**Hand-over after the visit to the road-marking contractor**

They paint lines on new asphalt. Today two people set out each line with string and chalk before the paint truck comes. They want a battery robot that drives itself along the surveyed plan and lays a thin white guide line for the painting crew. We expect 200 a year.

What they need:

- The line lies within 10 mm of the plan at 0.7 m/s. Between jobs it should do 1 m/s.
- It carries 5 L (6 kg) of titanium dioxide suspension, enough for at least 3 km. Filling and rinsing happen on site.
- It works 10 hours on a charge. The crew swaps the battery without disturbing the liquid.
- Full, it climbs a 20 degree ramp and stays put there with the power off.
- It passes over 35 mm stones. Whatever wheel leads takes a 650 N rearward blow from a step in the road.
- It is at most 1,100 mm long and 650 mm wide. In the van it goes under a shelf with 600 mm clear.
- Empty of liquid it weighs at most 45 kg. Two people lift it.
- An amber light shows at least 650 mm above the road. A 50 N push by hand at the light must bend nothing.
- One press of a stop button on top ends driving and marking. The radio link stays on.

It works outdoors in dust, drizzle and road spray, and the electronics must stay dry.

Given parts:

- Two survey antennas, 150 mm across, with a 5/8-11 UNC thread underneath and a TNC plug. For a good heading they must stand at least 700 mm apart.
- Driven wheels from the depot's stock: 300 x 66 mm scooter wheels, four M8 on a 60 mm circle, 40 mm pilot.

# The design

## What the job asks in numbers

I estimate 34 kg dry, but size the drive as if it came out at 39 kg, so 45 kg full.

- **Ramp:** 45 x 9.81 x sin 20° x 0.15 m = 22.6 N m on the axle. Gaining 0.5 m/s each second adds 3.4, and 2 % rolling resistance 1.2. That makes 27 N m, or 13.6 per wheel.
- **Liquid:** 5 L over 3 km at 0.7 m/s is 70 mL/min.
- **Energy:** a 48 V, 15 Ah pack holds 720 Wh, which allows 72 W on average for 10 hours.

## Layout: where the line leaves the robot

| Choice | Taken | Alternative | Why it loses |
|---|---|---|---|
| Steering | two driven rear wheels, front caster | four driven wheels | the tyres must scrub sideways in every turn, on fresh asphalt |
| Marking point | 75 mm behind the axle | under the nose, 450 mm ahead | 1° of heading error moves the mark 7.9 mm instead of 1.3 |
| Gearbox | right-angle worm | in-line | motor and cover alone are 128 mm long; 85 mm lie between tub and drive plate |
| Battery | drawer at the rear | through the deck | the liquid stands on the hatch |
| Feed | metering pump, open jug | pressurised tank | flow follows pressure, and refilling means venting |

The nozzle lies on the line through both antennas. Its block clears the cross member by 4 mm, so it can hardly sit closer to the axle.

The front antenna stands on the nose, the rear one on a slotted rail behind the tail. They are 814 mm apart, or 774 with the rail pushed in by its 40 mm.

## Driving without tipping backwards

Each wheel has a 200 W servo motor on a 40:1 worm reducer. 0.64 N m x 40 x 0.6 gives 15 N m against 13.6 needed. 3000 rpm becomes 75 rpm, or 1.18 m/s. The motor brakes hold 0.32 x 40 = 12.8 N m per wheel, 25.6 together, against 22.6 on the ramp, before worm friction helps.

The wheel shaft runs in the reducer's own bearings. A tyre carries about 160 N, 71.5 mm outside the hollow output: 11.4 N m, or 20 MPa in the 18 mm shaft. The reducer bolts to a 4 mm plate on a box formed by a 1.5 mm channel and the tub floor.

Facing up the ramp, I estimate that 32 N m on the axle lifts the caster. The controller therefore holds both wheels' sum to 30 N m and reversing to 0.25 m/s. The 25 N m peak serves one wheel at a time.

## The blow at the caster

The 190 mm caster wheel trails by 42 mm. Its swivel turns in two 6005 bearings, 28 mm apart. With 650 N rearward at the axle, 153.5 mm below the upper bearing, the lower one takes 650 x 153.5 / 28 = 3.6 kN of its 5.85 kN static rating.

The housing bolts to a 4 mm doubler between two ribs. These run back to the bulkhead in line with the tub walls, so the moment goes on into the walls and does not bend the bulkhead's flat face.

## From jug to road

The jug drains through a tap, quick couplings and a 13 mm hose to a 50 mesh strainer and a 100 mesh filter, then a peristaltic pump for 20 to 150 mL/min. The outlet sits about 40 mm over the jug's floor, so a silicone elbow inside reaches down for the rest.

A normally closed valve sits in the nozzle head, close to the 0.8 mm nozzle. While it is shut, a 0.5 bar relief valve sends the flow back to the strainer. The tip is 43 mm above the road.

## Pieces for 200 robots a year

At this volume sheet, bar and stock sections win; press tools and casting dies would serve too few pieces. Every laser-cut blank is to have its edges rounded by 0.3 mm before it is bent, with a hand-guided tool that leaves out the holes for pressed-in nuts, studs and standoffs: their square rims supply the metal that grips the part.

| Pieces | Material | Process | What it asks of the shape |
|---|---|---|---|
| Tub, nose, ribs, drive plates, fork | steel S235, 1.5 to 6 mm | laser, brake, weld, powder | inside bend radius equal to thickness; clamped faces masked |
| Deck, fenders, hatch, drawer, trays, rack, antenna brackets | aluminium 5052, 2 to 3 mm | laser, brake | reliefs at corners; pressed-in nuts |
| Mast pedestal | steel S235, 3 mm | laser, brake | the mast's moment needs the stiffer sheet |
| Swivel housing, hinge, nozzle and antenna heads, rail guide | aluminium 6061 | milled, anodised | round pocket corners |
| Wheel shafts and hubs | steel C45 | turned; keyways milled or broached | keys carry the torque |
| Sleeves, spacers, nozzle | stainless 303 | turned | |
| Outrigger rail | aluminium 6063 | sawn | a stock section |
| Handles | aluminium 6061 rod | bent, tapped | |
| Drawer catch | spring steel 301, 0.8 mm | laser, brake | 3.2 mm bend radius |
| Gaskets | EPDM foam | die cut | |
| Drawer runners | steel S235 | sawn, welded | stock flat bar |
| Mast ferrule | aluminium 6061 | turned | |
| Controller board | FR4, 1.6 mm | etched, placed | |

Bought: wheels, gearmotors, drives, battery, receivers, jug and fittings, pump, valve, antennas, beacon and carbon mast tube.

## Wiring and the stop button

One contact of the stop button cuts the 12 V of the contactor, precharge relay, pump and valve. The other cuts both drives' safe torque off input. The receivers keep their supply.

Only controller sockets with the same pin-out share a plug, so no swapped lead can put 12 V on a 5 V device. Most cables leave through split entries in the tub walls with their plugs on. The beacon's lead runs inside the mast.

## Building it and opening it

Pressed-in nuts go in first, then the lower body is welded and coated. Gearmotors slide in from the rear with their shafts fitted; caster, nozzle head, deck, fenders and wheels follow. The wired electronics tray drops through the deck opening, then the hatch closes with the rack on top. The battery goes in last.

To swap the pack, the crew undoes four door screws and draws it out 180 mm to a spring catch, where its leads unplug. Once the front antenna, the hose and the pump's lead and tubes are off, the hatch lifts 250 mm on its cable loops.

## Check against the brief

| Target | Verdict |
|---|---|
| 10 mm accuracy | to be tested; a 5 m/s side wind alone may cost about 3 mm and RTK typically scatters by about 10, so an error budget comes first and may call for a finer position sensor |
| 0.7 and 1 m/s | met: 1.18 m/s |
| 5 L, 3 km | pump range met; visibility of the line at 1.7 mL per metre to be tested |
| 10 hours | to be tested; 72 W average leaves no reserve, so the loads have to be added up and the pack enlarged if they come close |
| Filling and rinsing on site | filling met, through the jug's screw cap; rinsing to be tested |
| Battery swap | met; the jug stays in place |
| 20° ramp, held unpowered | torque met by calculation: 15 against 13.6 N m, 25.6 against 22.6; tyre grip when parked nose down to be worked out for wet asphalt, then tested: the caster has no brake and may need one; a safeguard against tipping that works without the controller not met |
| 35 mm stones | clearance met over a single stone: 43 mm at the nozzle; with the caster on a second one it sinks by 35 x 75 / 410 = 6.4 mm to 36.6, so the nozzle head must go higher if the tyres squash by more than 1.6; rolling a wheel over one to be tested |
| 650 N blow | bearings met; body not met on the lower estimate, which has the nose floor yielding from 240 N; to be tested once that is stiffened |
| 1,100 x 650 mm | met: 991 mm with the caster swung forward, 558 wide |
| 600 mm shelf | met: 529 mm with the mast folded |
| 45 kg, two people | met on the estimate of 34 kg; a handle at each end |
| Light at 650 mm | met: the lens starts at 757 |
| 50 N at the light | to be tested; only the knob's grip resists a forward push, 50 x 0.436 = 22 N m: calculate that grip, and add a locking pin if it slips |
| Stop | met by the circuit; to be tested on every robot with its wheels raised |
| Dry electronics | to be tested |
| Antennas 700 mm apart | met: 774 at least |
| Depot wheels | met: the hub has four M8 on a 60 mm circle and a 40 mm pilot |

The trade-offs I accept, except under nose strength, tipping and edges: there a change is still to be made before release and is missing from the model. Sealing stays open too.

- **Nose strength.** Estimates disagree. One gives 120 MPa in the body at 650 N; another has the nose floor yielding locally from as little as 240 N. The first body must be proof-loaded. Before that, the nose floor must be stiffened until the lower estimate also passes 650 N; its thickness has to be worked out, and it adds weight, 0.5 kg per millimetre. In bending alone 2.5 mm would do, with 240 x (2.5 / 1.5)² = 667 N, but a stiffer floor also takes load over from the doubler, so the two must be calculated together.
- **Tipping.** No skid backs up the controller's limits. A fixed one low enough to catch the robot before its balance point would ground at the ramp's foot, so a safeguard against tipping that works without the controller must be added. Its form has to be worked out: a skid would have to give way at the ramp's foot and still catch the robot on the slope.
- **Brakes.** They have no hand release, so a dead robot is carried.
- **Sealing.** The hatch bows between its screws and squeezes the foam less there. I claim no IP class. Before release the squeeze midway between screws must be calculated, and screws added where it is too small.
- **Edges.** Left as the laser cuts them, sheet edges would stay square under the coat, some within reach of a hand. Rounding the blanks adds a work step and isn't in the model yet, and the edges still need a handling check.

design.py (build123d, millimetres) builds the pieces and their assembly, and ends with product, the parts list, where each made piece names the folder of its shop programs. Its other words: bodies: what moves as one, the first standing still; joins: how the copies of a body hold; joints: a tree, each at 0 in the pose drawn; stops: copies that meet at the end of a range; couples: gears, screws, belts and cables; rolls: how it runs on the floor; cables: drawn only; order: each copy with the way it comes from, and how far; show: about six seconds of the product at work; along: threaded on before the wire is fixed; carries: the load of its use; yearly: how many are made in a year; spec: the ratings, loads, sizes and flows of such a product; drives: what moves each axis; tools: tool points with their payload; unit: two parts of one bought reducer or screw. Part 1 of 4:

FILE: design.py
"""Three-wheeled RTK road pre-marking robot. x forward, y left, origin on the ground under the drive axle."""

from dataclasses import dataclass
from math import atan2, cos, radians, sin, tan

from build123d import *


UP, DOWN, FORE, AFT, LEFT, RIGHT = (0, 0, 1), (0, 0, -1), (1, 0, 0), (-1, 0, 0), (0, 1, 0), (0, -1, 0)
SIDES = (1, -1)  # left, right
SHEET, THIN, PLATE, DECK_T = 2, 1.5, 4, 2.5  # a bend's inside radius is the sheet's thickness
BEND = 2 * SHEET
CLEAR = {3: 3.4, 4: 4.5, 5: 5.5, 6: 6.6, 8: 9}
CLINCH = {4: (5.4, 7.9, 2), 5: (6.4, 8.7, 2), 8: (10.5, 12.7, 5.5)}  # shank, body, height
M7 = 0.015  # a bearing's seat lies this much under its ring
STANDOFF_D = 4.2
M4_, M5_, M6_, M8_, M10_FINE, M14_FINE = (4, 0.7), (5, 0.8), (6, 1), (8, 1.25), (10, 1), (14, 1.5)  # diameter, pitch

# Lower body
FLOOR_Z, TUB_Y, REAR_X, BULKHEAD_X = 99, 74, -93, 288
TUB_REAR = REAR_X + THIN
TUB_FLANGE_Y, WING_Y, WING_X = 104, 169, 258
PLATE_Y, PLATE_HALF, PLATE_TOP = 159, 55, 204
CROSS_H, DRAIN_Y, DRAIN_D = 17, 120, 8
GUSSET_X, GUSSET_H, PAN_FLARE_Y = PLATE_HALF - PLATE, 56, 128
REAR_WALL_Z, REAR_EAR_Y, REAR_EAR_Z, DOUBLER_HALF = 208, 138, 244, 14
BRIDGE_X, BRIDGE_Y, BRIDGE_LIP_Y, BRIDGE_LIP, SLOT_PLAY = -12, 161, 146, (22, 11), 0.5  # the lip is deepest between the tub walls
LEDGE_Z, LEDGE_L, LEDGE_IN, LEDGE_H = 209, 30, 44, 18
NOSE_FLOOR_Z, CHIN_Z, CHIN_SLOPE, CHIN_LIP = 236, 232, 28, 12
RIB_FOOT_Z, RIB_Z, RIB_KNEES, RIB_L = 124, 198, (95, 185), 228  # lengths from the bulkhead
SIDE_REAR_X, SIDE_TIP_X, SIDE_TAB = 288, 268, 28
GUARD_X, GUARD_REAR, GUARD_FOLD_Z, GUARD_KNEE_Z, GUARD_LEAN, GUARD_TUCK, GUARD_FOOT = (172, 258), 188, 252, 191, 26, 5, 24

# Deck, hatch and fenders
DECK_Z, NOSE_X, TAIL_X, NOSE_HALF, TAPER = 282, 524, -95, 135, 4.5
UNDER_Z = DECK_Z - DECK_T
SKIRT_X, SKIRT_Z, SKIRT_SCREW_Z, DECK_REAR_Y, APRON_Z = (127, 470), 257, 267, 162, 239
OPENING_X, OPENING_Y = (10, 400), 96
HATCH_X, HATCH_HALF, HATCH_SIDE_X, HATCH_SIDE_Y = (-8, 424), (139, 120), (18, 162, 211), 112
GASKET_T, GASKET_GAP, GASKET_BAND, GASKET_SPACER_D = 4.5, 3, 10, 10  # the foam is squeezed by a third
NOSE_TAPE, RELIEF_W, RELIEF_DEPTH = (9, 263), 5, 4
HATCH_Z = DECK_Z + GASKET_GAP + SHEET
FENDER_X, FENDER_NOSE_X, FENDER_Y, FENDER_Z, FENDER_SKIRT_Z, FENDER_RISE = (-89, 110), 86, 279, 329, 285, 43
FENDER_FOOT_Y, FENDER_SCREW_X, FENDER_SCREW_Y = 139, 70, 151
TRIANGLES, TRIANGLE_PITCH, TRIANGLE_H = 11, 12.5, 12
HANDLE_D, HANDLE_R, HANDLE_THREAD = 16, 25, 17
FRONT_HANDLE, REAR_HANDLE = (156, 44, 250), (240, 62, 262)  # span, stand-out, height

# Rack, tray and jug
RACK_X, RACK_L, RACK_Y, RACK_Z, RACK_FOOT_Y, RACK_LIP_Y = 157, 296, 77, 373, 100, 52
WINDOW, WINDOW_PITCH, WINDOW_Z = (103, 54), 133, 334
TRAY_L, TRAY_W, TRAY_H, SLOT, SLOT_PITCH, SLOT_Z = 302, 182, 44, (126, 17), 148, 23
JUG_L, JUG_W, JUG_PAD, JUG_WALL = 295, 176, 2.5, 1.2
SHOULDER_Z, GRIP_Z, GRIP_D = 109, 119, 26
JUG_RIB_Z, JUG_RIB_H, JUG_RIB_OUT, JUG_RIB_GAP = 46, 12, 2, (-27, 40)
NECK_X, NECK_D, NECK_BORE, NECK_Z, SPOUT_Z, SPOUT_X = -93, 96, 85, 142, 43, -153
CAP_D, CAP_H, CAP_LOBES, CAP_PITCH, VENT_AT = 116, 29, 10, 5, (6, 27)
PICKUP_X, PICKUP_D, PICKUP_BORE, PICKUP_BEND, PICKUP_LIFT = -120, 10, 7, 16, 2.5
G34, G18, UNC58 = (26.441, 1.814), (9.728, 0.907), (15.875, 2.309)  # G3/4, G1/8 and 5/8-11 UNC: diameter, pitch
TAP_L, TAP_PLUG_X, TAP_PLUG_D, ADAPTER_L, COUPLING_L = 66, 24, 18, 36, 60
NIPPLE_D, NIPPLE_L, HOSE_D, HOSE_BORE, HOSE_GRIP, WAY_D = 16, 22, 17, 13, 18, 9  # garden coupling, 1/2 inch hose
STRAINER_AT, STRAINER_D, STRAINER_L, INLET_Y, INLET_Z, OUTLET_Y = (-72, -168, 345), 40, 48, -202, 335, -178
INLET_X, FILTER_L = -98, 52
PUMP_AT = (46, 0, 304)
PIPE_D, PIPE_BORE, PIPE_GRIP, PUSH_IN_D = 6, 4, 12, 11  # 6 x 4 PU tube and its push-in sockets
ELBOW_H, ELBOW_REACH, FILTER_REACH, PUMP_REACH, PUMP_PORT, RELIEF_L, RETURN_Z = 10, 17, 20, 29, 8, 32, 334
TUBE_CLIP_AT, TUBE_CLIP_PITCH, TUBE_CLIP_H = (REAR_X, -146, 265), 18, 6.5

# Nozzle head under the tail, on the line through both antennas and within the tyres' outline; measured from where valve and nozzle cross
NOZZLE_AT, BLOCK_Y, BLOCK_Z, BLOCK_INLET_Y, BLOCK_SCREW, BLOCK_THREAD = (-75, 0, 82), (-50, 18), (-24, 12), -32, (11, -15), 10
BLOCK_HALF = NOZZLE_AT[0] - REAR_X - SHEET
VALVE_D, VALVE_DEPTH, VALVE_NOSE_D, VALVE_NOSE_DEPTH, VALVE_LEAD_IN, VALVE_SEAT, VALVE_LIFT, VALVE_L = 14, 22, 8, 29, 0.6, 20, 1.5, 36
VALVE_WASHER = (14.2, 17.9, 1.5)  # DIN 7603 A 14 x 18 under the valve's hexagon
PASSAGE_D, NOZZLE_D, ORIFICE_D = 5, 10, 0.8

# Button panel
PANEL_X, PANEL_L, PANEL_W, PANEL_H = 344, 176, 54, 18
PANEL_Z = HATCH_Z + PANEL_H
STOP_Y, START_Y, LAMP_Y, LAMP_PITCH, ROCKER_Y, ROCKER_CUT = -54, -8, 20, 26, 64, (30, 22)
ROCKER_BEZEL = (48, 42)
BUTTON_D, LAMP_D, PANEL_PLAY = 22, 8, 0.5  # IEC 60947 buttons; the play leaves room for the coat
STOP_BODY, START_BODY, LAMP_BODY = 20, 18, 6

# Antennas, outrigger and mast
DISC_D, DISC_H, TNC_R = 150, 47, 40
FRONT_DISC_X, PEDESTAL_Z, PEDESTAL_LEAN = 492, 324, 14
PEDESTAL_TOP, PEDESTAL_FOOT, PEDESTAL_HALF, PEDESTAL_FOOT_Y = (470, 514), (455, 519), 25, 58
COAX_HOLE, TIE_MOUNT_AT, COAX_CLIP_X, COAX_CLIP_REACH = (439, 65), (465, 67), 431, 9
WHIP_X, ROD_X, SMA_Z, SMA_D, SMA_OUT = 349, 312, 248, 6.35, 42
RAIL, RAIL_X, RAIL_Z, RAIL_TRAVEL, RAIL_LIP = 20, (-302, -17), 303, 40, 1.8  # 20 x 20 with 6 mm slots
BRACKET_X, BRACKET_FOOT_X, BRACKET_Y, BRACKET_FOOT_Y, BRACKET_T = (-97, -18), -72, 32, 54, 3
BRACKET_Z = RAIL_Z + RAIL / 2 + BRACKET_T
GUIDE_X, GUIDE_L, GUIDE_W, GUIDE_H, GUIDE_PLAY, GUIDE_THREAD, GUIDE_PITCH = -64, 56, 46, 27, 0.3, 12, (36, 34)
REAR_DISC_X, HEAD_X, HEAD_W, HEAD_Z = -322, (-46, 44), 64, (-17, 22)  # the head is measured from the disc's axis and the rail's middle
HEAD_WELL_X, HEAD_WALL, HEAD_WELL_R, HEAD_SCREW_X, HEAD_COUNTERBORE, HEAD_THREAD = (-41, 19), 5, 18, (26, 38), 5.5, 11
HEAD_PLATE_T, HEAD_PLATE_TAIL, HEAD_PLATE_WINDOW, HEAD_PLATE_SCREW_X, HEAD_PLATE_SCREW_Y = 3, (-80, 18), ((-73, -52), (-13, 13)), (-40, 20), 26
SURVEY_HOLE = 16.3  # 5/8-11 UNC survey mount
STAND_X, STAND_Y, STAND_W, STAND_Z, STAND_FOOT_Y, STAND_T = (-90, -15), 111, 54, 310, (56, 160), 3
PIVOT_X, PIVOT_H, PIVOT_D, HINGE_T, HINGE_GAP, CHEEK_T, HINGE_X = -69, 30, 8, 8, 32, 8, (-20, 50)
PIVOT_Z = STAND_Z + HINGE_T + PIVOT_H
KNOB_AT, MAST_OFFSET, SOCKET_TOP, SOCKET_DEPTH, FERRULE_D = (20, 8), 36, 30, 36, 28
MAST_D, MAST_TOP, BEACON_D, BEACON_SEAT = 25, 828, 70, 16
BEACON_H = (22, 54, 17)  # base, lens, lid
LENS, LENS_GRIP = (60, 1.5), 6  # the thread at each end of the lens

# Drive wheels, measured outward from the drive plate
AXLE_Z, TYRE_W, RIM_D, BEAD_D, SPOKES = 150, 66, 214, 196, 5
FACE_Y = PLATE_Y + PLATE
WHEEL_ANGLE = {1: 229, -1: 326}
WHEEL_SEAT, TYRE_MID, WHEEL_BOSS, WHEEL_PCD, WHEEL_PILOT = 61, 9, 25, 60, 40
# NMRV 040 worm reducer: each face has four M6 on a 75 circle round a 60 h8 spigot; 78 over the quill, 50 from axle to foot
REDUCER_W, REDUCER_HALF, REDUCER_TOP, REDUCER_BOSS, REDUCER_PCD, REDUCER_THREAD, SPIGOT_D, QUILL_L = 73, 50, 71.5, 87, 75, 10, 60, 78
WORM_Z, MOTOR_X, MOTOR_FLANGE, RATIO = 40, 70, 10, 40
REDUCER_Y = PLATE_Y - REDUCER_W / 2
QUILL_Z = (REDUCER_Y - FACE_Y - QUILL_L / 2, REDUCER_Y - FACE_Y + QUILL_L / 2)
SHAFT_D, QUILL_D, COLLAR_D, KEY, END_GAP, WASHER_T = 20, 18, 25, 6, 1, 3  # DIN 6885 keys carry the torque, the end screws only the side load
HUB_D, HUB_BOSS_D, HUB_FLANGE, HUB_START, HUB_END = 78, 36, 8, 38, 67
SHAFT_Z, INNER_KEY, HUB_KEY = (QUILL_Z[0] + END_GAP, HUB_END - END_GAP), (REDUCER_Y - FACE_Y, 40), (52, 20)
MOTOR_D, MOTOR_L, MOTOR_PCD, MOTOR_PILOT, MOTOR_SHAFT, MOTOR_BOX_L = 60, 80, 70, 50, 14, 28
BRAKE_L, ENCODER_L, COVER_L, COVER_GLAND_Y, COVER_GLAND_L = 24, 18, 48, 10, 10

# Caster
SWIVEL_X, TRAIL, CASTER_R, CASTER_W, CASTER_RIM_D, CASTER_HUB = 452, 42, 95, 50, 120, 48
CROWN_Z, CROWN_T, CROWN_X, FORK_GAP, KINGPIN_D = 212, 6, (-38, 32), 62, 12
SWIVEL_BOLTS, SWIVEL_PLATE, SWIVEL_FLANGE, SWIVEL_BOSS, SWIVEL_DROP, DOUBLER_L, NUT_WINDOW_D = (80, 60), (104, 84), 8, 58, 8, 120, 14
# Two 6005, one from each side: the lower one reaches its static rating of 5.85 kN at 1070 N on the axle
SWIVEL_SHAFT, SWIVEL_BORE, SWIVEL_RACE, SWIVEL_RING, SWIVEL_SHOULDER_D, SWIVEL_SHOULDER_L = 25, 47, 12, 32, 42, 16
SWIVEL_H = 2 * SWIVEL_RACE + SWIVEL_SHOULDER_L
SLEEVE_PROUD = 0.1  # the kingpin, at 45 N m, clamps the sleeve and not the bearings
DOUBLER_Z = NOSE_FLOOR_Z - THIN - PLATE
SWIVEL_Z = DOUBLER_Z - SWIVEL_FLANGE - SWIVEL_DROP

# Battery and electronics
BATTERY, BATTERY_X, OUTLET_PLUG_Y, CHARGE_Y, CHARGE_Z = (260, 130, 90), 126, 32, -40, 185
DRAWER_X, DRAWER_W, DRAWER_LIP, DRAWER_NOSE, DRAWER_LEAD_IN, STRAP_W, STRAP_FOOT = (REAR_X - GASKET_GAP, 282), 142, 22, 26, 8, 30, 22
DOOR_Z, DOOR_HALF, DOOR_SCREW_Y, DOOR_SCREW_Z = (76, 229), 80, 55, (85, 219)
PULL, PULL_D, PULL_Z, PULL_THREAD = (120, 55), 10, 135, 10  # span, stand-out
RUNNER, RUNNER_X = (5, 10), (-85, 110)  # flat bar over each lip of the drawer
DRAWER_TRAVEL, CATCH_T, CATCH_W, CATCH_ROOT, CATCH_RAMP, CATCH_RISE, CATCH_TONGUE, CATCH_PLAY, CATCH_STUDS = 180, 0.8, 30, 34, 92, 11, 20, 5, (12, 26)
CATCH_R, CATCH_TILT = 4 * CATCH_T, 5  # inside radius of the bends in hard spring strip, and the tongue's turn away from the strap
CATCH_X = TUB_REAR + DRAWER_TRAVEL + CATCH_T + CATCH_R + CATCH_RAMP
PAD_T, PAD_GAP, PAD_X, KEEPER_Y, KEEPER_PLAY = 3, 2, 108, 40, 1
STRAP_Z = FLOOR_Z + 2 * SHEET + BATTERY[2] + PAD_GAP
SHELF_X, SHELF_HALF, MOUNT_H, MOUNT_STUD = (14, 284), 64, 10, 10  # the tray lifts out through the hatch
SHELF_Z = LEDGE_Z + MOUNT_H + SHEET
MOUNTS = [(x, s * 54) for s in SIDES for x in (26, 272)]
LEDGE_REACH = TUB_Y - THIN - MOUNTS[0][1]
BOARD, BOARD_AT, BOARD_T, BOARD_CORNER, BOARD_LIFT = (140, 68), (184, -28), 1.6, 2, 6
BOARD_ROW = 28  # the two rows of JST sockets, from the board's middle
SOCKETS = {"supply": (54, 1), "right CAN": (38, 1), "left CAN": (9, 1), "contactor": (-9, 1), "precharge": (-23, 1), "pump": (-34, 1), "valve": (-45, 1), "beacon": (-56, 1),
           "radio": (53, -1), "modem": (37, -1), "lamps": (8, -1), "start": (-4, -1), "stop": (-18, -1), "IMU": (-34, -1), "GNSS": (-51, -1)}
# Series and ways: only sockets of one pin-out share a plug, and no PH socket carries 12 V
PLUGS = {"supply": ("VH", 2), "pump": ("XH", 2), "valve": ("XH", 2), "precharge": ("XH", 2), "beacon": ("XH", 3), "left CAN": ("XH", 4), "right CAN": ("XH", 4),
         "stop": ("XH", 5), "contactor": ("XH", 6), "modem": ("XH", 7), "start": ("PH", 2), "radio": ("PH", 3), "GNSS": ("PH", 4), "IMU": ("PH", 4), "lamps": ("PH", 5)}
EAR_T, EAR_REACH = 3, 7
UNITS = {  # case sizes, and where each stands
    "Fuse holder": ((48, 22, 22), [(72, 50, SHELF_Z)]),
    "Contactor": ((40, 40, 30), [(148, 38, SHELF_Z)]),
    "Terminal block": ((40, 26, 16), [(72, 20, SHELF_Z)]),
    "Converter": ((44, 48, 22), [(224, 36, SHELF_Z)]),
    "RTK receiver": ((56, 46, 18), [(62, -38, SHELF_Z)]),
    "Precharge relay": ((40, 16, 18), [(72, -4, SHELF_Z)]),
    "Charge fuse": ((30, 18, 16), [(-56, CHARGE_Y, FLOOR_Z + SHEET)]),
    "Modem": ((48, 36, 16), [(356, -86, NOSE_FLOOR_Z)]),
    "Remote receiver": ((36, 24, 12), [(356, 86, NOSE_FLOOR_Z)]),
    "Motor drive": ((96, 68, 34), [(190, s * (REDUCER_Y - COVER_GLAND_Y), FLOOR_Z) for s in SIDES]),
}
DRIVE_SOCKETS = [*[(22, s * 28) for s in SIDES], *[(41, 2 * k * COVER_GLAND_Y) for k in (-1, 0, 1)]]
IMU_AT, IMU_PITCH = (-14, THIN - TUB_Y, 236), 28
# A split cable entry on each tub wall: finished leads pass the cut-out with their plugs on, and slit inserts seal and grip them.
ENTRY, ENTRY_CUT, ENTRY_X, ENTRY_Z, ENTRY_SCREWS, ENTRY_EAR = (92, 34, 16), (86, 24), 72, 252, 104, 8
ENTRY_WAYS = [((k - 1.5) * 21, diameter) for k, diameter in enumerate((4, 3, 6, 4.5))]


# ---------------------------------------------------------------- features


def spot(at, way=UP, x=None):
    """A place whose z points along way."""
    return Plane(at, x_dir=x, z_dir=way).location


def ring(diameter, count, start=0, z=0):
    return [Location((diameter / 2 * cos(radians(start + 360 * k / count)), diameter / 2 * sin(radians(start + 360 * k / count)), z)) for k in range(count)]


def mirrored(half):
    """The corners of a shape that is symmetric about its first axis."""
    return [*half, *[(p[0], -p[1], *p[2:]) for p in reversed(half) if p[1]]]


def upright(half):
    """The corners of a shape that is symmetric about its second axis."""
    return [*half, *[(-p[0], *p[1:]) for p in reversed(half)]]


def outline(corners):
    """A polygon; a corner's third number rounds it."""
    if sum(a[0] * b[1] - b[0] * a[1] for a, b in zip(corners, [*corners[1:], corners[0]])) < 0:
        corners = corners[::-1]
    with BuildSketch() as sketch:
        Polygon(*[p[:2] for p in corners], align=None)
        for x, y, radius in (p for p in corners if len(p) > 2):
            fillet(sketch.vertices().sort_by_distance((x, y, 0))[0], radius)
    return sketch.sketch


def oblong(x, y, radius=0):
    """The corners of a rectangle between two x and two y."""
    return [(a, b, radius) if radius else (a, b) for a, b in ((x[0], y[0]), (x[1], y[0]), (x[1], y[1]), (x[0], y[1]))]


def centred(length, width, radius=0, at=(0, 0)):
    return oblong((at[0] - length / 2, at[0] + length / 2), (at[1] - width / 2, at[1] + width / 2), radius)


def slab(plane, corners, thickness, mode=Mode.ADD):
    extrude(plane * outline(corners), amount=thickness, dir=plane.z_dir, mode=mode)


def turned(corners, plane=Plane.XY, mode=Mode.ADD):
    """Revolves corners (radius, height) about the plane's z."""
    revolve(Plane(plane.origin, plane.x_dir, -plane.y_dir) * outline(corners), Axis(plane.origin, plane.z_dir), mode=mode)


def peg(at, way, diameter, length, mode=Mode.ADD):
    with Locations(spot(at, way)):
        Cylinder(diameter / 2, length, align=(Align.CENTER, Align.CENTER, Align.MIN), mode=mode)


def bore(at, way, diameter, length):
    peg(at, way, diameter, length, Mode.SUBTRACT)


def core(size):
    """The tap drill: stock drills go in tenths to 13, then in quarters."""
    exact = size[0] - size[1]
    return round(exact, 1) if exact <= 13 else round(4 * exact) / 4


def run_out(size):
    """Drilled depth under a blind thread."""
    return round(2 * size[1], 1)


def tapped(at, way, size, depth):
    bore(at, way, size[0], depth)
    bore(at, way, core(size), depth + run_out(size))


def pierce(spots, diameter, reach=14):
    with Locations(*spots):
        Cylinder(diameter / 2, 2 * reach, mode=Mode.SUBTRACT)


def fold(plane, a, b, angle, thickness=SHEET, radius=None):
    """Bends a sheet along its edge a-b, toward its z if the angle is positive. Gives the plane of the flange, which lies left of a-b and starts at a."""
    start, end = plane.from_local_coords(a), plane.from_local_coords(b)
    edge, radius = Plane(start, end - start, plane.z_dir), radius or thickness
    hinge = Axis(start + plane.z_dir * (radius + thickness if angle > 0 else -radius), edge.x_dir * (1 if angle > 0 else -1))
    revolve(Plane(start, edge.x_dir, -edge.y_dir) * outline(oblong((0, (end - start).length), (0, thickness))), hinge, abs(angle))
    return Plane(hinge.position + (start - hinge.position).rotate(hinge, abs(angle)), edge.x_dir, edge.z_dir.rotate(hinge, abs(angle)))


def lip(plane, length, height, radius=3, thickness=SHEET):
    """A plain flange, with round outer corners if it has a radius."""
    slab(plane, [(0, 0), (length, 0), *oblong((0, length), (0, height), radius)[2:]], thickness)


def truss(plane):
    """A row of triangular windows along the plane's x, points up and down in turn."""
    for k in range(TRIANGLES):
        x, y = (k - (TRIANGLES - 1) / 2) * TRIANGLE_PITCH, TRIANGLE_H / 2 * (-1) ** k
        slab(plane, [(x - TRIANGLE_PITCH + 4, y, 0.8), (x + TRIANGLE_PITCH - 4, y, 0.8), (x, -y, 0.8)], SHEET, Mode.SUBTRACT)


def tube(inside, outside, length):
    with BuildPart() as part:
        peg((0, 0, 0), UP, outside, length)
        bore((0, 0, 0), UP, inside, length)
    return part.part


def push_in(mouth, way, length):
    peg(mouth, -Vector(way), PUSH_IN_D, length)
    bore(mouth, -Vector(way), PIPE_D, PIPE_GRIP)
    bore(mouth, -Vector(way), PIPE_BORE, length)


def sleeve_wall(diameter, low, high, edge):
    """A round face with both ends chamfered: outside if edge is positive, else inside."""
    return [(diameter / 2 - edge, low), (diameter / 2, low + abs(edge)), (diameter / 2, high - abs(edge)), (diameter / 2 - edge, high)]


def hexagon(across, z, height, mode=Mode.ADD):
    with BuildSketch(Plane.XY.offset(z)) as sketch:
        RegularPolygon(across / 2, 6, major_radius=False)
    extrude(sketch.sketch, amount=height, mode=mode)


# ---------------------------------------------------------------- places


def deck_edge(x):
    return NOSE_HALF + (NOSE_X - x) * tan(radians(TAPER))


def along(x):
    """x as measured along the tapering flank."""
    return (x - NOSE_X) / cos(radians(TAPER))


FLANK = Plane((NOSE_X, NOSE_HALF, 0), (cos(radians(TAPER)), -sin(radians(TAPER)), 0), (-sin(radians(TAPER)), -cos(radians(TAPER)), 0)).offset(DECK_T)


def on_flank(x, z, out, side):
    at, way = FLANK.from_local_coords((along(x), z, -out)), -FLANK.z_dir
    return spot((at.X, side * at.Y, at.Z), (way.X, side * way.Y, 0), UP)


def pairs(xs, y, z, way=UP):
    return [spot((x, s * y, z), way) for s in SIDES for x in xs]


def ears(name):
    (length, _, _), stands = UNITS[name]
    return [spot((x + s * (length / 2 + EAR_REACH), y, z + EAR_T)) for x, y, z in stands for s in SIDES]


FLIP = Location((0, 0, 0), (180, 0, 0))
AXLE = {s: spot((0, s * FACE_Y, AXLE_Z), (0, s, 0), FORE) for s in SIDES}
SHAFT = {s: spot((0, s * FACE_Y, AXLE_Z), (0, s, 0), (cos(radians(a)), 0, sin(radians(a)))) for s, a in WHEEL_ANGLE.items()}
REDUCER = {s: Location((0, s * REDUCER_Y, AXLE_Z)) for s in SIDES}
MOTOR = {s: spot((MOTOR_X, s * REDUCER_Y, AXLE_Z + WORM_Z), FORE, UP) for s in SIDES}
RIB_ROOT = (BULKHEAD_X + SHEET + SHEET / 2 * sin(radians(TAPER)), TUB_Y - SHEET / 2)
SWIVEL = Location((SWIVEL_X, 0, SWIVEL_Z))
CASTER = spot((SWIVEL_X - TRAIL, 0, CASTER_R), LEFT, FORE)
HEAD = Location((REAR_DISC_X, 0, RAIL_Z))
REAR_DISC = HEAD * Location((0, 0, HEAD_Z[1] + HEAD_PLATE_T), (0, 0, -100))
BLOCK = Location(NOZZLE_AT)
VALVE, RELIEF = BLOCK * spot((0, BLOCK_Y[1] + VALVE_WASHER[2], 0), LEFT, UP), BLOCK * spot((0, BLOCK_Y[0], 0), RIGHT, UP)
ELBOWS = [BLOCK * spot((0, BLOCK_INLET_Y, -BLOCK_Z[1]), DOWN, RIGHT), spot((*STRAINER_AT[:2], RETURN_Z), LEFT, AFT)]
FILTER = spot((STRAINER_AT[0] + STRAINER_D / 2 + 4, OUTLET_Y - 4, INLET_Z), FORE, LEFT)
PIVOT = Location((PIVOT_X, STAND_Y, PIVOT_Z))
MAST_X = PIVOT_X - MAST_OFFSET
MAST_FOOT_Z = PIVOT_Z + SOCKET_TOP - SOCKET_DEPTH
BEACON_Z = MAST_TOP - sum(BEACON_H)
JUG = Location((RACK_X, 0, RACK_Z + SHEET))
TAP = JUG * spot((SPOUT_X, 0, SPOUT_Z), AFT, UP)
PLUG = JUG * Location((SPOUT_X - TAP_PLUG_X, 0, SPOUT_Z))
COUPLINGS = [TAP * Pos(0, 0, TAP_L + ADAPTER_L), spot((INLET_X, INLET_Y, INLET_Z), AFT, UP)]
PUMP = spot(PUMP_AT, FORE, UP)
BOARD_Z = SHELF_Z + BOARD_LIFT
ENTRIES = [spot((ENTRY_X, s * TUB_Y, ENTRY_Z), (0, s, 0), FORE) for s in SIDES]
DOOR = spot((DRAWER_X[0], 0, 0), FORE, UP)
CHARGE = spot((DRAWER_X[0] - SHEET, CHARGE_Y, CHARGE_Z), AFT)
BUTTONS = [Location((PANEL_X, y, PANEL_Z)) for y in (STOP_Y, START_Y)]
LAMPS = [Location((PANEL_X + s * LAMP_PITCH / 2, LAMP_Y, PANEL_Z)) for s in SIDES]
AERIALS = [on_flank(x, SMA_Z, 0, -1) for x in (WHIP_X, ROD_X)]
HINGE_SCREWS = [(38, s * 10) for s in SIDES], [(-8, s * 8) for s in SIDES]
GUIDE_SCREWS = [(a * GUIDE_PITCH[0] / 2, b * GUIDE_PITCH[1] / 2) for a in SIDES for b in SIDES]
NUT_BAR_HOLES = [s * GUIDE_PITCH[0] / 2 for s in SIDES]
SWIVEL_HOLES = [(a * SWIVEL_BOLTS[0] / 2, b * SWIVEL_BOLTS[1] / 2) for a in SIDES for b in SIDES]
BOARD_SCREWS = [(x, y) for x in (-66, 22, 66) for y in (-30, 30)]
STAND_SCREW_X = (-75, -30)
HEAD_PLATE_SCREWS = [(x, s * HEAD_PLATE_SCREW_Y) for s in SIDES for x in HEAD_PLATE_SCREW_X]
BLOCK_SCREWS = [(-BLOCK_HALF, s * BLOCK_SCREW[0], BLOCK_SCREW[1]) for s in SIDES]


@dataclass
class Fixing:
    """Screws with their heads at spots; grip further on lies the nut, if there is one. hosts: the copies that clinch parts are pressed into."""

    screw: str
    spots: list
    nut: str = ""
    grip: float = 0
    hosts: tuple = ()


WALLS, NOSE_SIDES, GUARDS, FENDERS = (tuple(f"{hand} {name}-1" for hand in ("Left", "Right")) for name in ("tub wall", "nose side", "guard", "fender"))
RACKS = ("Rack frame-1", "Rack frame-2")
DECK, HATCH, PAN, SHELF, REAR_WALL, NOSE_FLOOR = ((f"{name}-1",) for name in ("Deck", "Hatch", "Body pan", "Electronics tray", "Rear wall", "Nose floor"))
SHORT_M5, M5, LONG_M5, M4, CLINCH5, CLINCH4 = "Button screw M5x8", "Button screw M5x10", "Button screw M5x12", "Button screw M4x8", "Clinch nut M5", "Clinch nut M4"
HATCH_GRIP, DECK_GRIP = HATCH_Z - UNDER_Z, DECK_T + THIN
# Screws without a lock nut go in with medium threadlocker, which also seals the threads that pass through the hatch; those that close hatch and battery door go in dry.
FIX = {
    "skirt": Fixing(SHORT_M5, [on_flank(x, SKIRT_SCREW_Z, DECK_T, s) for s in SIDES for x in (455, 323)], CLINCH5, DECK_T + SHEET, NOSE_SIDES),
    "guard top": Fixing(SHORT_M5, [on_flank(x, SKIRT_SCREW_Z, DECK_T, s) for s in SIDES for x in (238, 183)], CLINCH5, DECK_T + THIN, GUARDS),
    "guard foot": Fixing(SHORT_M5, pairs((202, 244), 162, FLOOR_Z - SHEET, DOWN), CLINCH5, SHEET + THIN, GUARDS),
    "nose": Fixing(M5, [spot((NOSE_X + SHEET, s * 114, z), FORE) for s in SIDES for z in (268, 248)], CLINCH5, 2 * SHEET + DECK_T, NOSE_SIDES),
    "deck": Fixing(SHORT_M5, pairs((-55,), 94, DECK_Z), CLINCH5, DECK_GRIP, REAR_WALL),
    "fender front": Fixing(M5, pairs((FENDER_SCREW_X,), FENDER_SCREW_Y, DECK_Z), CLINCH5, DECK_GRIP + SHEET, FENDERS),
    "left fender": Fixing(LONG_M5, [spot((x, FENDER_SCREW_Y, DECK_Z + STAND_T)) for x in STAND_SCREW_X], CLINCH5, STAND_T + DECK_GRIP + SHEET, FENDERS[:1]),
    "right fender": Fixing(LONG_M5, [spot((x, -FENDER_SCREW_Y, DECK_Z + SHEET)) for x in STAND_SCREW_X], CLINCH5, DECK_GRIP + 2 * SHEET, FENDERS[1:]),
    "stand": Fixing(M5, [spot((x, 65, DECK_Z + STAND_T)) for x in STAND_SCREW_X], CLINCH5, STAND_T + DECK_GRIP, REAR_WALL),
    "bracket": Fixing(M5, pairs((-63, -27), 45, DECK_Z + BRACKET_T), CLINCH5, BRACKET_T + DECK_GRIP, REAR_WALL),
    "pedestal": Fixing(SHORT_M5, pairs((464, 509), 48, DECK_Z + SHEET), CLINCH5, SHEET + DECK_T, DECK),
    "hatch front": Fixing(M5, pairs((HATCH_X[1] - 11,), 110, HATCH_Z), CLINCH5, HATCH_GRIP, DECK),
    "hatch rear": Fixing(LONG_M5, pairs((HATCH_X[0] + 9,), 128, HATCH_Z), CLINCH5, HATCH_GRIP + THIN, WALLS),
    "hatch side": Fixing("Button screw M4x12", pairs(HATCH_SIDE_X, HATCH_SIDE_Y, HATCH_Z), CLINCH4, HATCH_GRIP + THIN, WALLS),
    "rack": Fixing(SHORT_M5, pairs((RACK_X - 137, RACK_X + 137), 89, HATCH_Z + SHEET), CLINCH5, 2 * SHEET, HATCH),
    "pump": Fixing(M4, pairs((PUMP_AT[0] + 22,), 21, HATCH_Z + EAR_T), CLINCH4, EAR_T + SHEET, HATCH),
    "door top": Fixing(M5, [spot((DRAWER_X[0] - SHEET, s * DOOR_SCREW_Y, DOOR_SCREW_Z[1]), AFT) for s in SIDES], CLINCH5, SHEET + GASKET_GAP + THIN, REAR_WALL),
    "door foot": Fixing(M5, [spot((DRAWER_X[0] - SHEET, s * DOOR_SCREW_Y, DOOR_SCREW_Z[0]), AFT) for s in SIDES], CLINCH5, 2 * SHEET + GASKET_GAP, PAN),
    "pull": Fixing(LONG_M5, [spot((DRAWER_X[0] + SHEET, s * PULL[0] / 2, PULL_Z), FORE) for s in SIDES]),
    "entries": Fixing(LONG_M5, [p * Pos(s * ENTRY_SCREWS / 2, 0, ENTRY_EAR) for p in ENTRIES for s in SIDES], CLINCH5, ENTRY_EAR + THIN, WALLS),
    "tube clip": Fixing(M4, [spot(TUBE_CLIP_AT, AFT) * Pos(0, 0, EAR_T)], CLINCH4, EAR_T + THIN, REAR_WALL),
    "coax clip": Fixing("Button screw M4x12", [spot((COAX_CLIP_X, 0, DECK_Z))], "Lock nut M4", DECK_T + EAR_T),
    "hinge front": Fixing("Button screw M5x16", [spot((PIVOT_X + x, STAND_Y + y, STAND_Z + HINGE_T)) for x, y in HINGE_SCREWS[0]], CLINCH5, HINGE_T + STAND_T, ("Mast pedestal-1",)),
    "hinge rear": Fixing(M5, [spot((PIVOT_X + x, STAND_Y + y, STAND_Z - STAND_T), DOWN) for x, y in HINGE_SCREWS[1]]),
    "tray units": Fixing(M4, [p for name in list(UNITS)[:6] for p in ears(name)], CLINCH4, EAR_T + SHEET, SHELF),
    "nose units": Fixing(M4, ears("Modem") + ears("Remote receiver"), CLINCH4, EAR_T + THIN, NOSE_FLOOR),
    "drives": Fixing(M4, ears("Motor drive"), CLINCH4, EAR_T + SHEET, PAN),
    "mounts": Fixing("Rubber mount", [spot((x, y, LEDGE_Z)) for x, y in MOUNTS], CLINCH4, SHEET, tuple(f"Tray ledge-{k}" for k in (1, 2, 3, 4))),
    "tray": Fixing("", [spot((x, y, SHELF_Z - SHEET), DOWN) for x, y in MOUNTS], "Lock nut M4", SHEET),
    "IMU": Fixing(M4, [spot((IMU_AT[0] + s * IMU_PITCH / 2, -TUB_Y, IMU_AT[2]), RIGHT) for s in SIDES]),
    "strainer": Fixing(M4, [spot((STRAINER_AT[0] + s * 9, STRAINER_AT[1] + SHEET, STRAINER_AT[2]), LEFT) for s in SIDES]),
    "board": Fixing("Button screw M3x6", [spot((BOARD_AT[0] + x, BOARD_AT[1] + y, BOARD_Z + BOARD_T)) for x, y in BOARD_SCREWS], "Standoff M3x8", BOARD_T, SHELF),
    "panel": Fixing("Button screw M3x6", [spot((PANEL_X, y, HATCH_Z - SHEET), DOWN) for y in (-77, 40)], "Standoff M3x18", SHEET, ("Button panel-1",)),
    "tank tray": Fixing(M4, pairs((RACK_X - 132, RACK_X + 132), 62, RACK_Z + SHEET), CLINCH4, 2 * SHEET, RACKS),
    "strap": Fixing("Stud M4x12", [spot((BATTERY_X + s * (BATTERY[0] / 2 + 15), 0, FLOOR_Z), DOWN) for s in SIDES], "Lock nut M4", 2 * SHEET, ("Battery drawer-1",)),
    "charge fuse": Fixing("Stud M4x12", [p * Pos(0, 0, -EAR_T - SHEET) * FLIP for p in ears("Charge fuse")], "Lock nut M4", SHEET + EAR_T, ("Battery drawer-1",)),
    "catch": Fixing("Stud M4x12", [spot((CATCH_X + x, 0, STRAP_Z - SHEET), DOWN) for x in CATCH_STUDS], "Lock nut M4", SHEET + CATCH_T, ("Battery strap-1",)),
    "front handle": Fixing("Button screw M8x16", [spot((NOSE_X - DECK_T, s * FRONT_HANDLE[0] / 2, FRONT_HANDLE[2]), AFT) for s in SIDES]),
    "rear handle": Fixing("Button screw M8x20", [spot((TUB_REAR + PLATE, s * REAR_HANDLE[0] / 2, REAR_HANDLE[2]), FORE) for s in SIDES]),
    "rail guide": Fixing("Button screw M4x12", [spot((GUIDE_X + x, y, BRACKET_Z)) for x, y in GUIDE_SCREWS]),
    "rail": Fixing(M4, [spot((GUIDE_X + x, 0, BRACKET_Z)) for x in NUT_BAR_HOLES]),
    "rail stops": Fixing("Button screw M4x5", [spot((x, 0, RAIL_Z - RAIL / 2), DOWN, FORE) for x in (GUIDE_X + GUIDE_L / 2 + 3.8, GUIDE_X - GUIDE_L / 2 - 3.8 - RAIL_TRAVEL)], "T-nut M4", RAIL_LIP),
    "head": Fixing("Button screw M4x12", [HEAD * spot((x, 0, HEAD_Z[1] - HEAD_COUNTERBORE), UP, FORE) for x in HEAD_SCREW_X], "T-nut M4", HEAD_Z[1] - HEAD_COUNTERBORE - RAIL / 2 + RAIL_LIP),
    "head plate": Fixing("Button screw M4x12", [HEAD * Pos(x, y, HEAD_Z[1] + HEAD_PLATE_T) for x, y in HEAD_PLATE_SCREWS]),
    "nozzle head": Fixing(M5, [BLOCK * spot(at, AFT) * Pos(0, 0, SHEET) for at in BLOCK_SCREWS]),
    "swivel": Fixing("Button screw M8x20", [SWIVEL * spot((x, y, SWIVEL_DROP), DOWN) for x, y in SWIVEL_HOLES], "Clinch nut M8", SWIVEL_FLANGE + PLATE, ("Caster doubler-1",)),
    "kingpin": Fixing("Bolt M12x70", [spot((SWIVEL_X, 0, CROWN_Z - CROWN_T - WASHER_T), DOWN)], "Lock nut M12", SWIVEL_Z + SWIVEL_H + SLEEVE_PROUD + 2 * WASHER_T - CROWN_Z + CROWN_T),
    "caster axle": Fixing("Axle bolt M12x90", [CASTER * Pos(0, 0, FORK_GAP / 2 + PLATE)], "Lock nut M12", FORK_GAP + 2 * PLATE),
}
for side, hand in zip(SIDES, ("left", "right")):
    FIX |= {
        f"{hand} reducer": Fixing("Cap screw M6x12", [AXLE[side] * p for p in ring(REDUCER_PCD, 4, 45)]),
        f"{hand} shaft": Fixing("Button screw M6x16", [SHAFT[side] * Pos(0, 0, QUILL_Z[0] - WASHER_T) * FLIP]),
        f"{hand} motor": Fixing("Cap screw M4x16", [MOTOR[side] * p for p in ring(MOTOR_PCD, 4, 45, 8)]),
        f"{hand} hub": Fixing("Button screw M8x16", [SHAFT[side] * Pos(0, 0, HUB_END + WASHER_T)]),
        f"{hand} wheel": Fixing("Button screw M8x35", [SHAFT[side] * p for p in ring(WHEEL_PCD, 4, 0, WHEEL_SEAT + WHEEL_BOSS)]),
    }


def holes(*keys):
    return [p for key in keys for p in FIX[key].spots]


def fasteners(piece):
    """(fixing, place) for every copy of that screw or nut."""
    screws = [(key, p) for key, f in FIX.items() if f.screw == piece for p in f.spots]
    return screws or [(key, p * Pos(0, 0, -f.grip) * FLIP) for key, f in FIX.items() if f.nut == piece for p in f.spots]


def places(piece):
    return [p for _, p in fasteners(piece)]


# ---------------------------------------------------------------- lower body (its large pieces share the robot's origin)


def make_body_pan():
    """Folded up in front as the bulkhead, and down behind as the sill for battery door and nozzle head. It drains into the cross member."""
    base, fold_x, fold_y, sill_x, sill_z = Plane.XY.offset(FLOOR_Z - SHEET), BULKHEAD_X - SHEET, 126, REAR_X + BEND, FLOOR_Z - BEND
    reach, height = deck_edge(BULKHEAD_X + SHEET) - DECK_T - SHEET - 0.2, UNDER_Z - FLOOR_Z - SHEET
    with BuildPart() as pan:
        slab(base, mirrored([(sill_x, DOOR_HALF), (sill_x + 8, DOOR_HALF, 4), (-PLATE_HALF, PAN_FLARE_Y, 30), (-PLATE_HALF, PLATE_Y), (130, PLATE_Y, 8), (170, WING_Y, 8), (WING_X, WING_Y, 4), (WING_X, 146, 10),
                             (fold_x - 8, fold_y, 10), (fold_x, fold_y)]), SHEET)
        bulkhead = fold(base, (fold_x, fold_y), (fold_x, -fold_y), 90).shift_origin((BULKHEAD_X + SHEET, 0, FLOOR_Z + SHEET))
        half = [(fold_y, 0), (fold_y, 14, 4), (reach, 67, 4), (reach, height - GASKET_GAP), (TUB_FLANGE_Y, height - GASKET_GAP), (TUB_FLANGE_Y, height), (66, height, 3), (66, NOSE_FLOOR_Z + 6 - FLOOR_Z, 8)]
        slab(bulkhead, upright(half), SHEET)
        sill = fold(base, (sill_x, -DOOR_HALF), (sill_x, DOOR_HALF), -90).shift_origin((REAR_X + SHEET, 0, sill_z))
        slab(sill, upright([(DOOR_HALF, 0), (DOOR_HALF, sill_z - DOOR_Z[0], 5), (2 * BLOCK_Y[1], sill_z - DOOR_Z[0], 5), (BLOCK_Y[1], sill_z - NOZZLE_AT[2] - BLOCK_Z[0], 5)]), SHEET)
        pierce(holes("guard foot"), CLEAR[5] + 1)
        pierce(holes("drives"), CLINCH[4][0])
        pierce(holes("door foot"), CLINCH[5][0])
        pierce(holes("nozzle head"), CLEAR[5])
        pierce([Pos(0, 0, FLOOR_Z)], DRAIN_D)
    return pan.part


def tub_wall(side):
    """Its tail stands under the rear wall's channel, whose lip drops into the slot."""
    wall, start, top = Plane((0, TUB_Y, 0), FORE, RIGHT), BRIDGE_X + SLOT_PLAY, UNDER_Z - 2 * THIN
    back, floor = BRIDGE_X - THIN - SLOT_PLAY, UNDER_Z - BRIDGE_LIP[0] - THIN
    tail = [(start, floor, 1.2), (back, floor, 1.2), (back, top), (back - THIN, top + THIN), (TUB_REAR + THIN, top + THIN), (TUB_REAR, top), (TUB_REAR, REAR_WALL_Z), (REAR_X, REAR_WALL_Z), (REAR_X, FLOOR_Z)]
    edge = [(BULKHEAD_X, TUB_FLANGE_Y, 3), (232, TUB_FLANGE_Y, 4), (222, 123, 4), (151, 123, 4), (141, TUB_FLANGE_Y, 4), (FENDER_SCREW_X + 30, TUB_FLANGE_Y, 4),
            (FENDER_SCREW_X + 12, BRIDGE_Y, 4), (FENDER_SCREW_X - 12, BRIDGE_Y, 4), (FENDER_SCREW_X - 24, REAR_EAR_Y, 4), (start, REAR_EAR_Y, 4)]
    with BuildPart() as part:
        slab(wall, [(BULKHEAD_X - 3, FLOOR_Z), (BULKHEAD_X, FLOOR_Z + 3), (BULKHEAD_X, top), (start, top), *tail], THIN)
        slab(wall, centred(*ENTRY_CUT, 2, (ENTRY_X, ENTRY_Z)), THIN, Mode.SUBTRACT)
        flange = fold(wall, (start, top), (BULKHEAD_X, top), -90, THIN)
        slab(flange, [(0, 0), (BULKHEAD_X - start, 0), *[(p[0] - start, p[1] - TUB_Y - THIN, *p[2:]) for p in edge]], THIN)
        if side < 0:
            mirror(about=Plane.XZ, mode=Mode.REPLACE)
            pierce(holes("IMU"), CLEAR[4])
        pierce(holes("hatch rear", "entries"), CLINCH[5][0])
        pierce(holes("hatch side"), CLINCH[4][0])
        pierce(holes("fender front"), CLEAR[5] + 1)
    return part.part


def make_left_tub_wall():
    return tub_wall(1)


def make_right_tub_wall():
    return tub_wall(-1)

def make_rear_wall():
    """Folded on under the deck into a channel across the tail, which carries the mast, the outrigger and the fenders."""
    base, rear, front, top = Plane.XY.offset(UNDER_Z - THIN), REAR_X + 2 * THIN, BRIDGE_X - 2 * THIN, UNDER_Z - 2 * THIN
    shallow, deep = BRIDGE_LIP[1] - 2 * THIN, BRIDGE_LIP[0] - 2 * THIN
    with BuildPart() as wall:
        slab(base, mirrored([(rear, BRIDGE_Y), (front - 4, BRIDGE_Y, 4), (front - 4, BRIDGE_LIP_Y), (front, BRIDGE_LIP_Y)]), THIN)
        web = fold(base, (rear, -BRIDGE_Y), (rear, BRIDGE_Y), -90, THIN).shift_origin((REAR_X + THIN, 0, top))
        slab(web, upright([(BRIDGE_Y, 0), (BRIDGE_Y, shallow, 2), (REAR_EAR_Y, top - REAR_EAR_Z, 8), (TUB_Y, top - REAR_EAR_Z, 3), (TUB_Y, top - REAR_WALL_Z)]), THIN)
        rim = fold(base, (front, BRIDGE_LIP_Y), (front, -BRIDGE_LIP_Y), -90, THIN).shift_origin((BRIDGE_X - THIN, 0, top))
        slab(rim, upright([(BRIDGE_LIP_Y, 0), (BRIDGE_LIP_Y, shallow, 2), (TUB_Y + 4, deep, 10)]), THIN)
        pierce(holes("door top", "deck", "stand", "bracket"), CLINCH[5][0], 8)
        pierce(holes("left fender", "right fender"), CLEAR[5] + 1)
        pierce(holes("rear handle"), CLEAR[8])
        pierce(holes("tube clip"), CLINCH[4][0])
    return wall.part


def make_handle_doubler():
    """Carries the rear handle's moment along the rear wall's ear into the tub wall."""
    with BuildPart() as doubler:
        slab(Plane.XY, oblong((TUB_Y, REAR_EAR_Y - 4), (-DOUBLER_HALF, DOUBLER_HALF), 3), PLATE)
        pierce([Pos(REAR_HANDLE[0] / 2, 0)], CLEAR[8])
    return doubler.part


def make_cross_member():
    """A channel that the pan closes into a box, which carries the wheels' moments under the battery bay. z = 0 is its underside."""
    half = PLATE_HALF - 2 * THIN
    with BuildPart() as member:
        slab(Plane.XY, centred(2 * half, 2 * PLATE_Y), THIN)
        for s in SIDES:
            lip(fold(Plane.XY, (s * half, s * PLATE_Y), (s * half, -s * PLATE_Y), 90, THIN), 2 * PLATE_Y, CROSS_H - 2 * THIN, 0, THIN)
        pierce([Pos(0, s * DRAIN_Y) for s in SIDES], DRAIN_D)
    return member.part


def make_drive_plate():
    """The reducer's spigot sits in its hole; the slot lets the gearmotor slide in from the rear with its shaft fitted. x points aft."""
    with BuildPart() as plate:
        slab(Plane.XY, upright([(PLATE_HALF, FLOOR_Z - SHEET - CROSS_H - AXLE_Z, 3), (PLATE_HALF, PLATE_TOP - AXLE_Z, 45)]), PLATE)
        pierce([Location()], SPIGOT_D + 0.4)
        slab(Plane.XY, centred(PLATE_HALF, COLLAR_D + 2, 0, (PLATE_HALF / 2, 0)), PLATE, Mode.SUBTRACT)
        pierce(ring(REDUCER_PCD, 4, 45), CLEAR[6])
    return plate.part


def make_gusset():
    with BuildPart() as gusset:
        slab(Plane.XY, [(TUB_Y + 8, 0), (PLATE_Y - 4, 0), (PLATE_Y, 4), (PLATE_Y, GUSSET_H), (PLATE_Y - 8, GUSSET_H), (TUB_Y + 8, 4)], PLATE)
    return gusset.part


def make_tray_ledge():
    """Four carry the electronics tray; two more, upside down on the bulkhead, hold the battery drawer's front edge down."""
    base, reach = Plane.XY.offset(-SHEET), LEDGE_REACH - BEND
    with BuildPart() as ledge:
        slab(base, [(-LEDGE_L / 2, reach), (-LEDGE_L / 2, LEDGE_IN - MOUNTS[0][1], 3), (LEDGE_L / 2, LEDGE_IN - MOUNTS[0][1], 3), (LEDGE_L / 2, reach)], SHEET)
        lip(fold(base, (-LEDGE_L / 2, reach), (LEDGE_L / 2, reach), -90), LEDGE_L, LEDGE_H - BEND)
        pierce([Location()], CLINCH[4][0])
    return ledge.part


def nose_side(side):
    top, slope = UNDER_Z - GASKET_GAP, radians(CHIN_SLOPE)
    front = along(NOSE_X - DECK_T) - BEND * tan(radians(90 - TAPER) / 2) + DECK_T * tan(radians(TAPER))
    chin = lambda x: (along(x), CHIN_Z - (front - along(x)) * tan(slope))
    lip_front, lip_rear = chin(478), chin(SIDE_TIP_X)
    with BuildPart() as part:
        slab(FLANK, [(front, top), (along(SIDE_REAR_X), top), (along(SIDE_REAR_X), 158, 10), (along(300), 128, 5), (lip_rear[0] - 3, lip_rear[1] + 6, 2), lip_rear, (front, CHIN_Z)], SHEET)
        lip(fold(FLANK, (front, top), (front, APRON_Z), 90 - TAPER), top - APRON_Z, SIDE_TAB)
        lip(fold(FLANK, lip_front, lip_rear, 90), (lip_front[0] - lip_rear[0]) / cos(slope), CHIN_LIP)
        truss(Plane(FLANK.from_local_coords((chin(385)[0], chin(385)[1] + 17)), FLANK.x_dir * cos(slope) + FLANK.y_dir * sin(slope), FLANK.z_dir))
        if side < 0:
            mirror(about=Plane.XZ, mode=Mode.REPLACE)
            pierce(AERIALS, 6.5)  # SMA bulkhead, kept bare for its ground
        pierce(holes("skirt", "nose"), CLINCH[5][0])
    return part.part


def make_left_nose_side():
    return nose_side(1)


def make_right_nose_side():
    return nose_side(-1)


def make_nose_floor():
    half = lambda x: (x, deck_edge(x) - (DECK_T + SHEET) / cos(radians(TAPER)))
    with BuildPart() as floor:
        slab(Plane.XY.offset(NOSE_FLOOR_Z - THIN), mirrored([half(BULKHEAD_X + SHEET), half(NOSE_X - SLOT_PLAY)]), THIN)
        pierce([Location((SWIVEL_X, 0, NOSE_FLOOR_Z))], SWIVEL_BOSS + 2)
        pierce(holes("swivel"), NUT_WINDOW_D, 20)
        pierce(holes("nose units"), CLINCH[4][0])
    return floor.part


def make_nose_rib():
    """Carries the caster's doubler back to the bulkhead and the tub wall, parallel to the flank and clear of the swinging wheel."""
    top = NOSE_FLOOR_Z - THIN
    with BuildPart() as rib:
        slab(Plane.XZ.offset(-SHEET / 2), [(0, RIB_FOOT_Z), (10, RIB_FOOT_Z, 4), *[(x, RIB_Z, 40) for x in RIB_KNEES], (RIB_L, top - 8, 3), (RIB_L, top), (0, top)], SHEET)
    return rib.part


def make_caster_doubler():
    """It holds the swivel's four nuts, reaches from rib to rib and is welded to both."""
    edge = lambda x: (x, RIB_ROOT[1] - (SWIVEL_X + x - RIB_ROOT[0]) * tan(radians(TAPER)) - SHEET / 2 / cos(radians(TAPER)), 3)
    with BuildPart() as doubler:
        slab(Plane.XY, mirrored([edge(-DOUBLER_L / 2), edge(DOUBLER_L / 2)]), PLATE)
        pierce([Location()], SWIVEL_BOSS + 1)
        pierce([Pos(x, y) for x, y in SWIVEL_HOLES], CLINCH[8][0])
    return doubler.part


def guard(side):
    rear, front, lean = along(GUARD_X[0]), along(GUARD_X[1]), radians(GUARD_LEAN)
    width, narrow = front - rear, GUARD_X[1] - GUARD_REAR
    with BuildPart() as part:
        slab(FLANK, [(rear, GUARD_FOLD_Z), (front, GUARD_FOLD_Z), (front, UNDER_Z - 3, 2), (rear, UNDER_Z - 3, 2)], THIN)
        slant, run = fold(FLANK, (front, GUARD_FOLD_Z), (rear, GUARD_FOLD_Z), -GUARD_LEAN, THIN), (GUARD_FOLD_Z - GUARD_KNEE_Z) / cos(lean)
        slab(slant, [(0, 0), (width, 0), (width, 7), (narrow, run - 7), (narrow, run), (0, run)], THIN)
        drop = fold(slant, (0, run), (narrow, run), GUARD_LEAN + GUARD_TUCK, THIN)
        height = (drop.origin.Z - (FLOOR_Z + 2 * THIN - 2 * THIN * sin(radians(GUARD_TUCK)))) / cos(radians(GUARD_TUCK))
        slab(drop, oblong((0, narrow), (0, height)), THIN)
        lip(fold(drop, (0, height), (narrow, height), 90 - GUARD_TUCK, THIN), narrow, GUARD_FOOT, 4, THIN)
        if side < 0:
            mirror(about=Plane.XZ, mode=Mode.REPLACE)
        pierce(holes("guard top", "guard foot"), CLINCH[5][0], 6)
    return part.part


def make_left_guard():
    return guard(1)


def make_right_guard():
    return guard(-1)


# ---------------------------------------------------------------- deck and what stands on it


OPENING = oblong(OPENING_X, (-OPENING_Y, OPENING_Y), 5)


def make_deck():
    base, back = Plane.XY.offset(UNDER_Z), 2 * DECK_T
    root = lambda x: (x, deck_edge(x) - back / cos(radians(TAPER)))
    (rear, front), fold_x, apron = SKIRT_X, NOSE_X - back, NOSE_HALF - 2
    length, depth = (front - rear) / cos(radians(TAPER)), DECK_Z - SKIRT_Z - back
    with BuildPart() as deck:
        slab(base, mirrored([(TAIL_X, DECK_REAR_Y, 6), (rear - 5, DECK_REAR_Y), (rear - 5, root(rear)[1] - 6, 2), (rear, root(rear)[1] - 6, 2), root(rear), root(front),
                             (front, root(front)[1] - RELIEF_DEPTH, 2), (front + RELIEF_W, root(front)[1] - RELIEF_DEPTH, 2), (front + RELIEF_W, deck_edge(front + RELIEF_W), 1), (fold_x, NOSE_HALF, 1)]), DECK_T)
        for a, b in ((root(rear), root(front)), ((front, -root(front)[1]), (rear, -root(rear)[1]))):
            slab(fold(base, a, b, -90, DECK_T), [(0, 0), (length, 0), (length, depth - 10, 3), (length - 9, depth, 3), (9, depth, 3), (0, depth - 10, 3)], DECK_T)
        lip(fold(base, (fold_x, apron), (fold_x, -apron), -90, DECK_T), 2 * apron, DECK_Z - APRON_Z - back, 3, DECK_T)
        slab(base, OPENING, DECK_T, Mode.SUBTRACT)
        pierce(holes("pedestal", "hatch front"), CLINCH[5][0])
        pierce(holes("skirt", "guard top", "nose"), CLEAR[5] + 0.5, 6)
        pierce(holes("deck", "stand", "bracket", "fender front", "left fender", "right fender", "hatch rear"), CLEAR[5] + 1)
        pierce(holes("hatch side"), CLEAR[4] + 1)
        pierce(holes("front handle"), CLEAR[8], 6)
        pierce(holes("coax clip"), CLEAR[4])
        pierce([Location((*COAX_HOLE, DECK_Z))], 14)
    return deck.part


def nose_gasket_outline():
    rear, front = BULKHEAD_X + (SHEET - GASKET_BAND) / 2, NOSE_X - DECK_T
    edge = lambda x, inset: (x, deck_edge(x) - inset)
    inside = 2 * DECK_T + RELIEF_DEPTH + GASKET_BAND / 2
    return mirrored([(*edge(front - 7, inside), 3), (*edge(rear + GASKET_BAND, inside), 3), (rear + GASKET_BAND, TUB_FLANGE_Y), (rear, TUB_FLANGE_Y), edge(rear, DECK_T), edge(SKIRT_X[1], DECK_T),
                     edge(SKIRT_X[1] + 1, SLOT_PLAY), edge(front, SLOT_PLAY)])


def make_nose_gasket():
    """Stuck under the deck, across its bend reliefs; the top edges of bulkhead and nose sides squeeze it. Drawn at its free thickness"""
    with BuildPart() as gasket:
        slab(Plane.XY.offset(UNDER_Z - GASKET_T), nose_gasket_outline(), GASKET_T)
    return gasket.part


def make_nose_tape():
    """Stuck on the nose floor under the deck's apron, against the caster's spray. Drawn at its free thickness"""
    with BuildPart() as tape:
        slab(Plane.XY, centred(*NOSE_TAPE), GASKET_T)
    return tape.part


def make_nose_plate():
    with BuildPart() as plate:
        slab(Plane((NOSE_X, 0, 0), LEFT, FORE), oblong((2 - NOSE_HALF, NOSE_HALF - 2), (CHIN_Z, DECK_Z - 1), 3), SHEET)
        pierce(holes("nose"), CLEAR[5])
        pierce(holes("front handle"), CLEAR[8])
    return plate.part


def fender(side):
    base, rise, root = Plane.XY.offset(UNDER_Z - THIN - SHEET), radians(FENDER_RISE), DECK_REAR_Y + 1
    rear, front = FENDER_X
    length, short = front - rear, FENDER_NOSE_X - rear
    run = (FENDER_Z - UNDER_Z + THIN - 3 * SHEET * (1 - cos(rise))) / sin(rise)
    drop = FENDER_Z - FENDER_SKIRT_Z - BEND
    with BuildPart() as part:
        slab(base, [(rear, root), (rear, FENDER_FOOT_Y, 3), (front, FENDER_FOOT_Y, 3), (front, root)], SHEET)
        slab(base, oblong((BRIDGE_X - 2 * THIN - 1, BRIDGE_X + 2), (FENDER_FOOT_Y - 4, BRIDGE_LIP_Y + 2), 2.5), SHEET, Mode.SUBTRACT)  # room for the tail channel's lip
        slope = fold(base, (rear, root), (front, root), FENDER_RISE)
        slab(slope, oblong((0, length), (0, run)), SHEET)
        slab(slope, [(length - 9, 16, 2), (length - 9, run - 14, 2), (length - 36, run - 14, 2)], SHEET, Mode.SUBTRACT)
        top = fold(slope, (0, run), (length, run), -FENDER_RISE)
        width = FENDER_Y - BEND - top.origin.Y
        slab(top, [(0, 0), (length, 0), (length, 3), (short, width - 3), (short, width), (0, width)], SHEET)
        skirt = fold(top, (0, width), (short, width), -90)
        slab(skirt, [(0, 0), (short, 0), (short, 16, 5), (short - 13, drop, 4), (13, drop, 4), (0, 16, 5)], SHEET)
        truss(Plane(skirt.from_local_coords((short / 2, 18)), -skirt.x_dir, skirt.z_dir))
        if side < 0:
            mirror(about=Plane.XZ, mode=Mode.REPLACE)
        pierce(holes("fender front", "left fender", "right fender"), CLINCH[5][0])
    return part.part


def make_left_fender():
    return fender(1)


def make_right_fender():
    return fender(-1)


def make_hatch():
    with BuildPart() as hatch:
        base = Plane.XY.offset(HATCH_Z - SHEET)
        slab(base, mirrored([(x, y, 10) for x, y in zip(HATCH_X, HATCH_HALF)]), SHEET)
        slab(base, centred(ROCKER_CUT[0] + 4, ROCKER_CUT[1] + 4, 3, (PANEL_X, ROCKER_Y)), SHEET, Mode.SUBTRACT)
        pierce(BUTTONS, 30, 24)
        pierce(LAMPS, 12, 24)
        pierce(holes("hatch front", "hatch rear"), CLEAR[5] + 0.5)
        pierce(holes("hatch side"), CLEAR[4] + 0.5)
        pierce(holes("panel"), CLEAR[3])
        pierce(holes("rack"), CLINCH[5][0])
        pierce(holes("pump"), CLINCH[4][0])
    return hatch.part
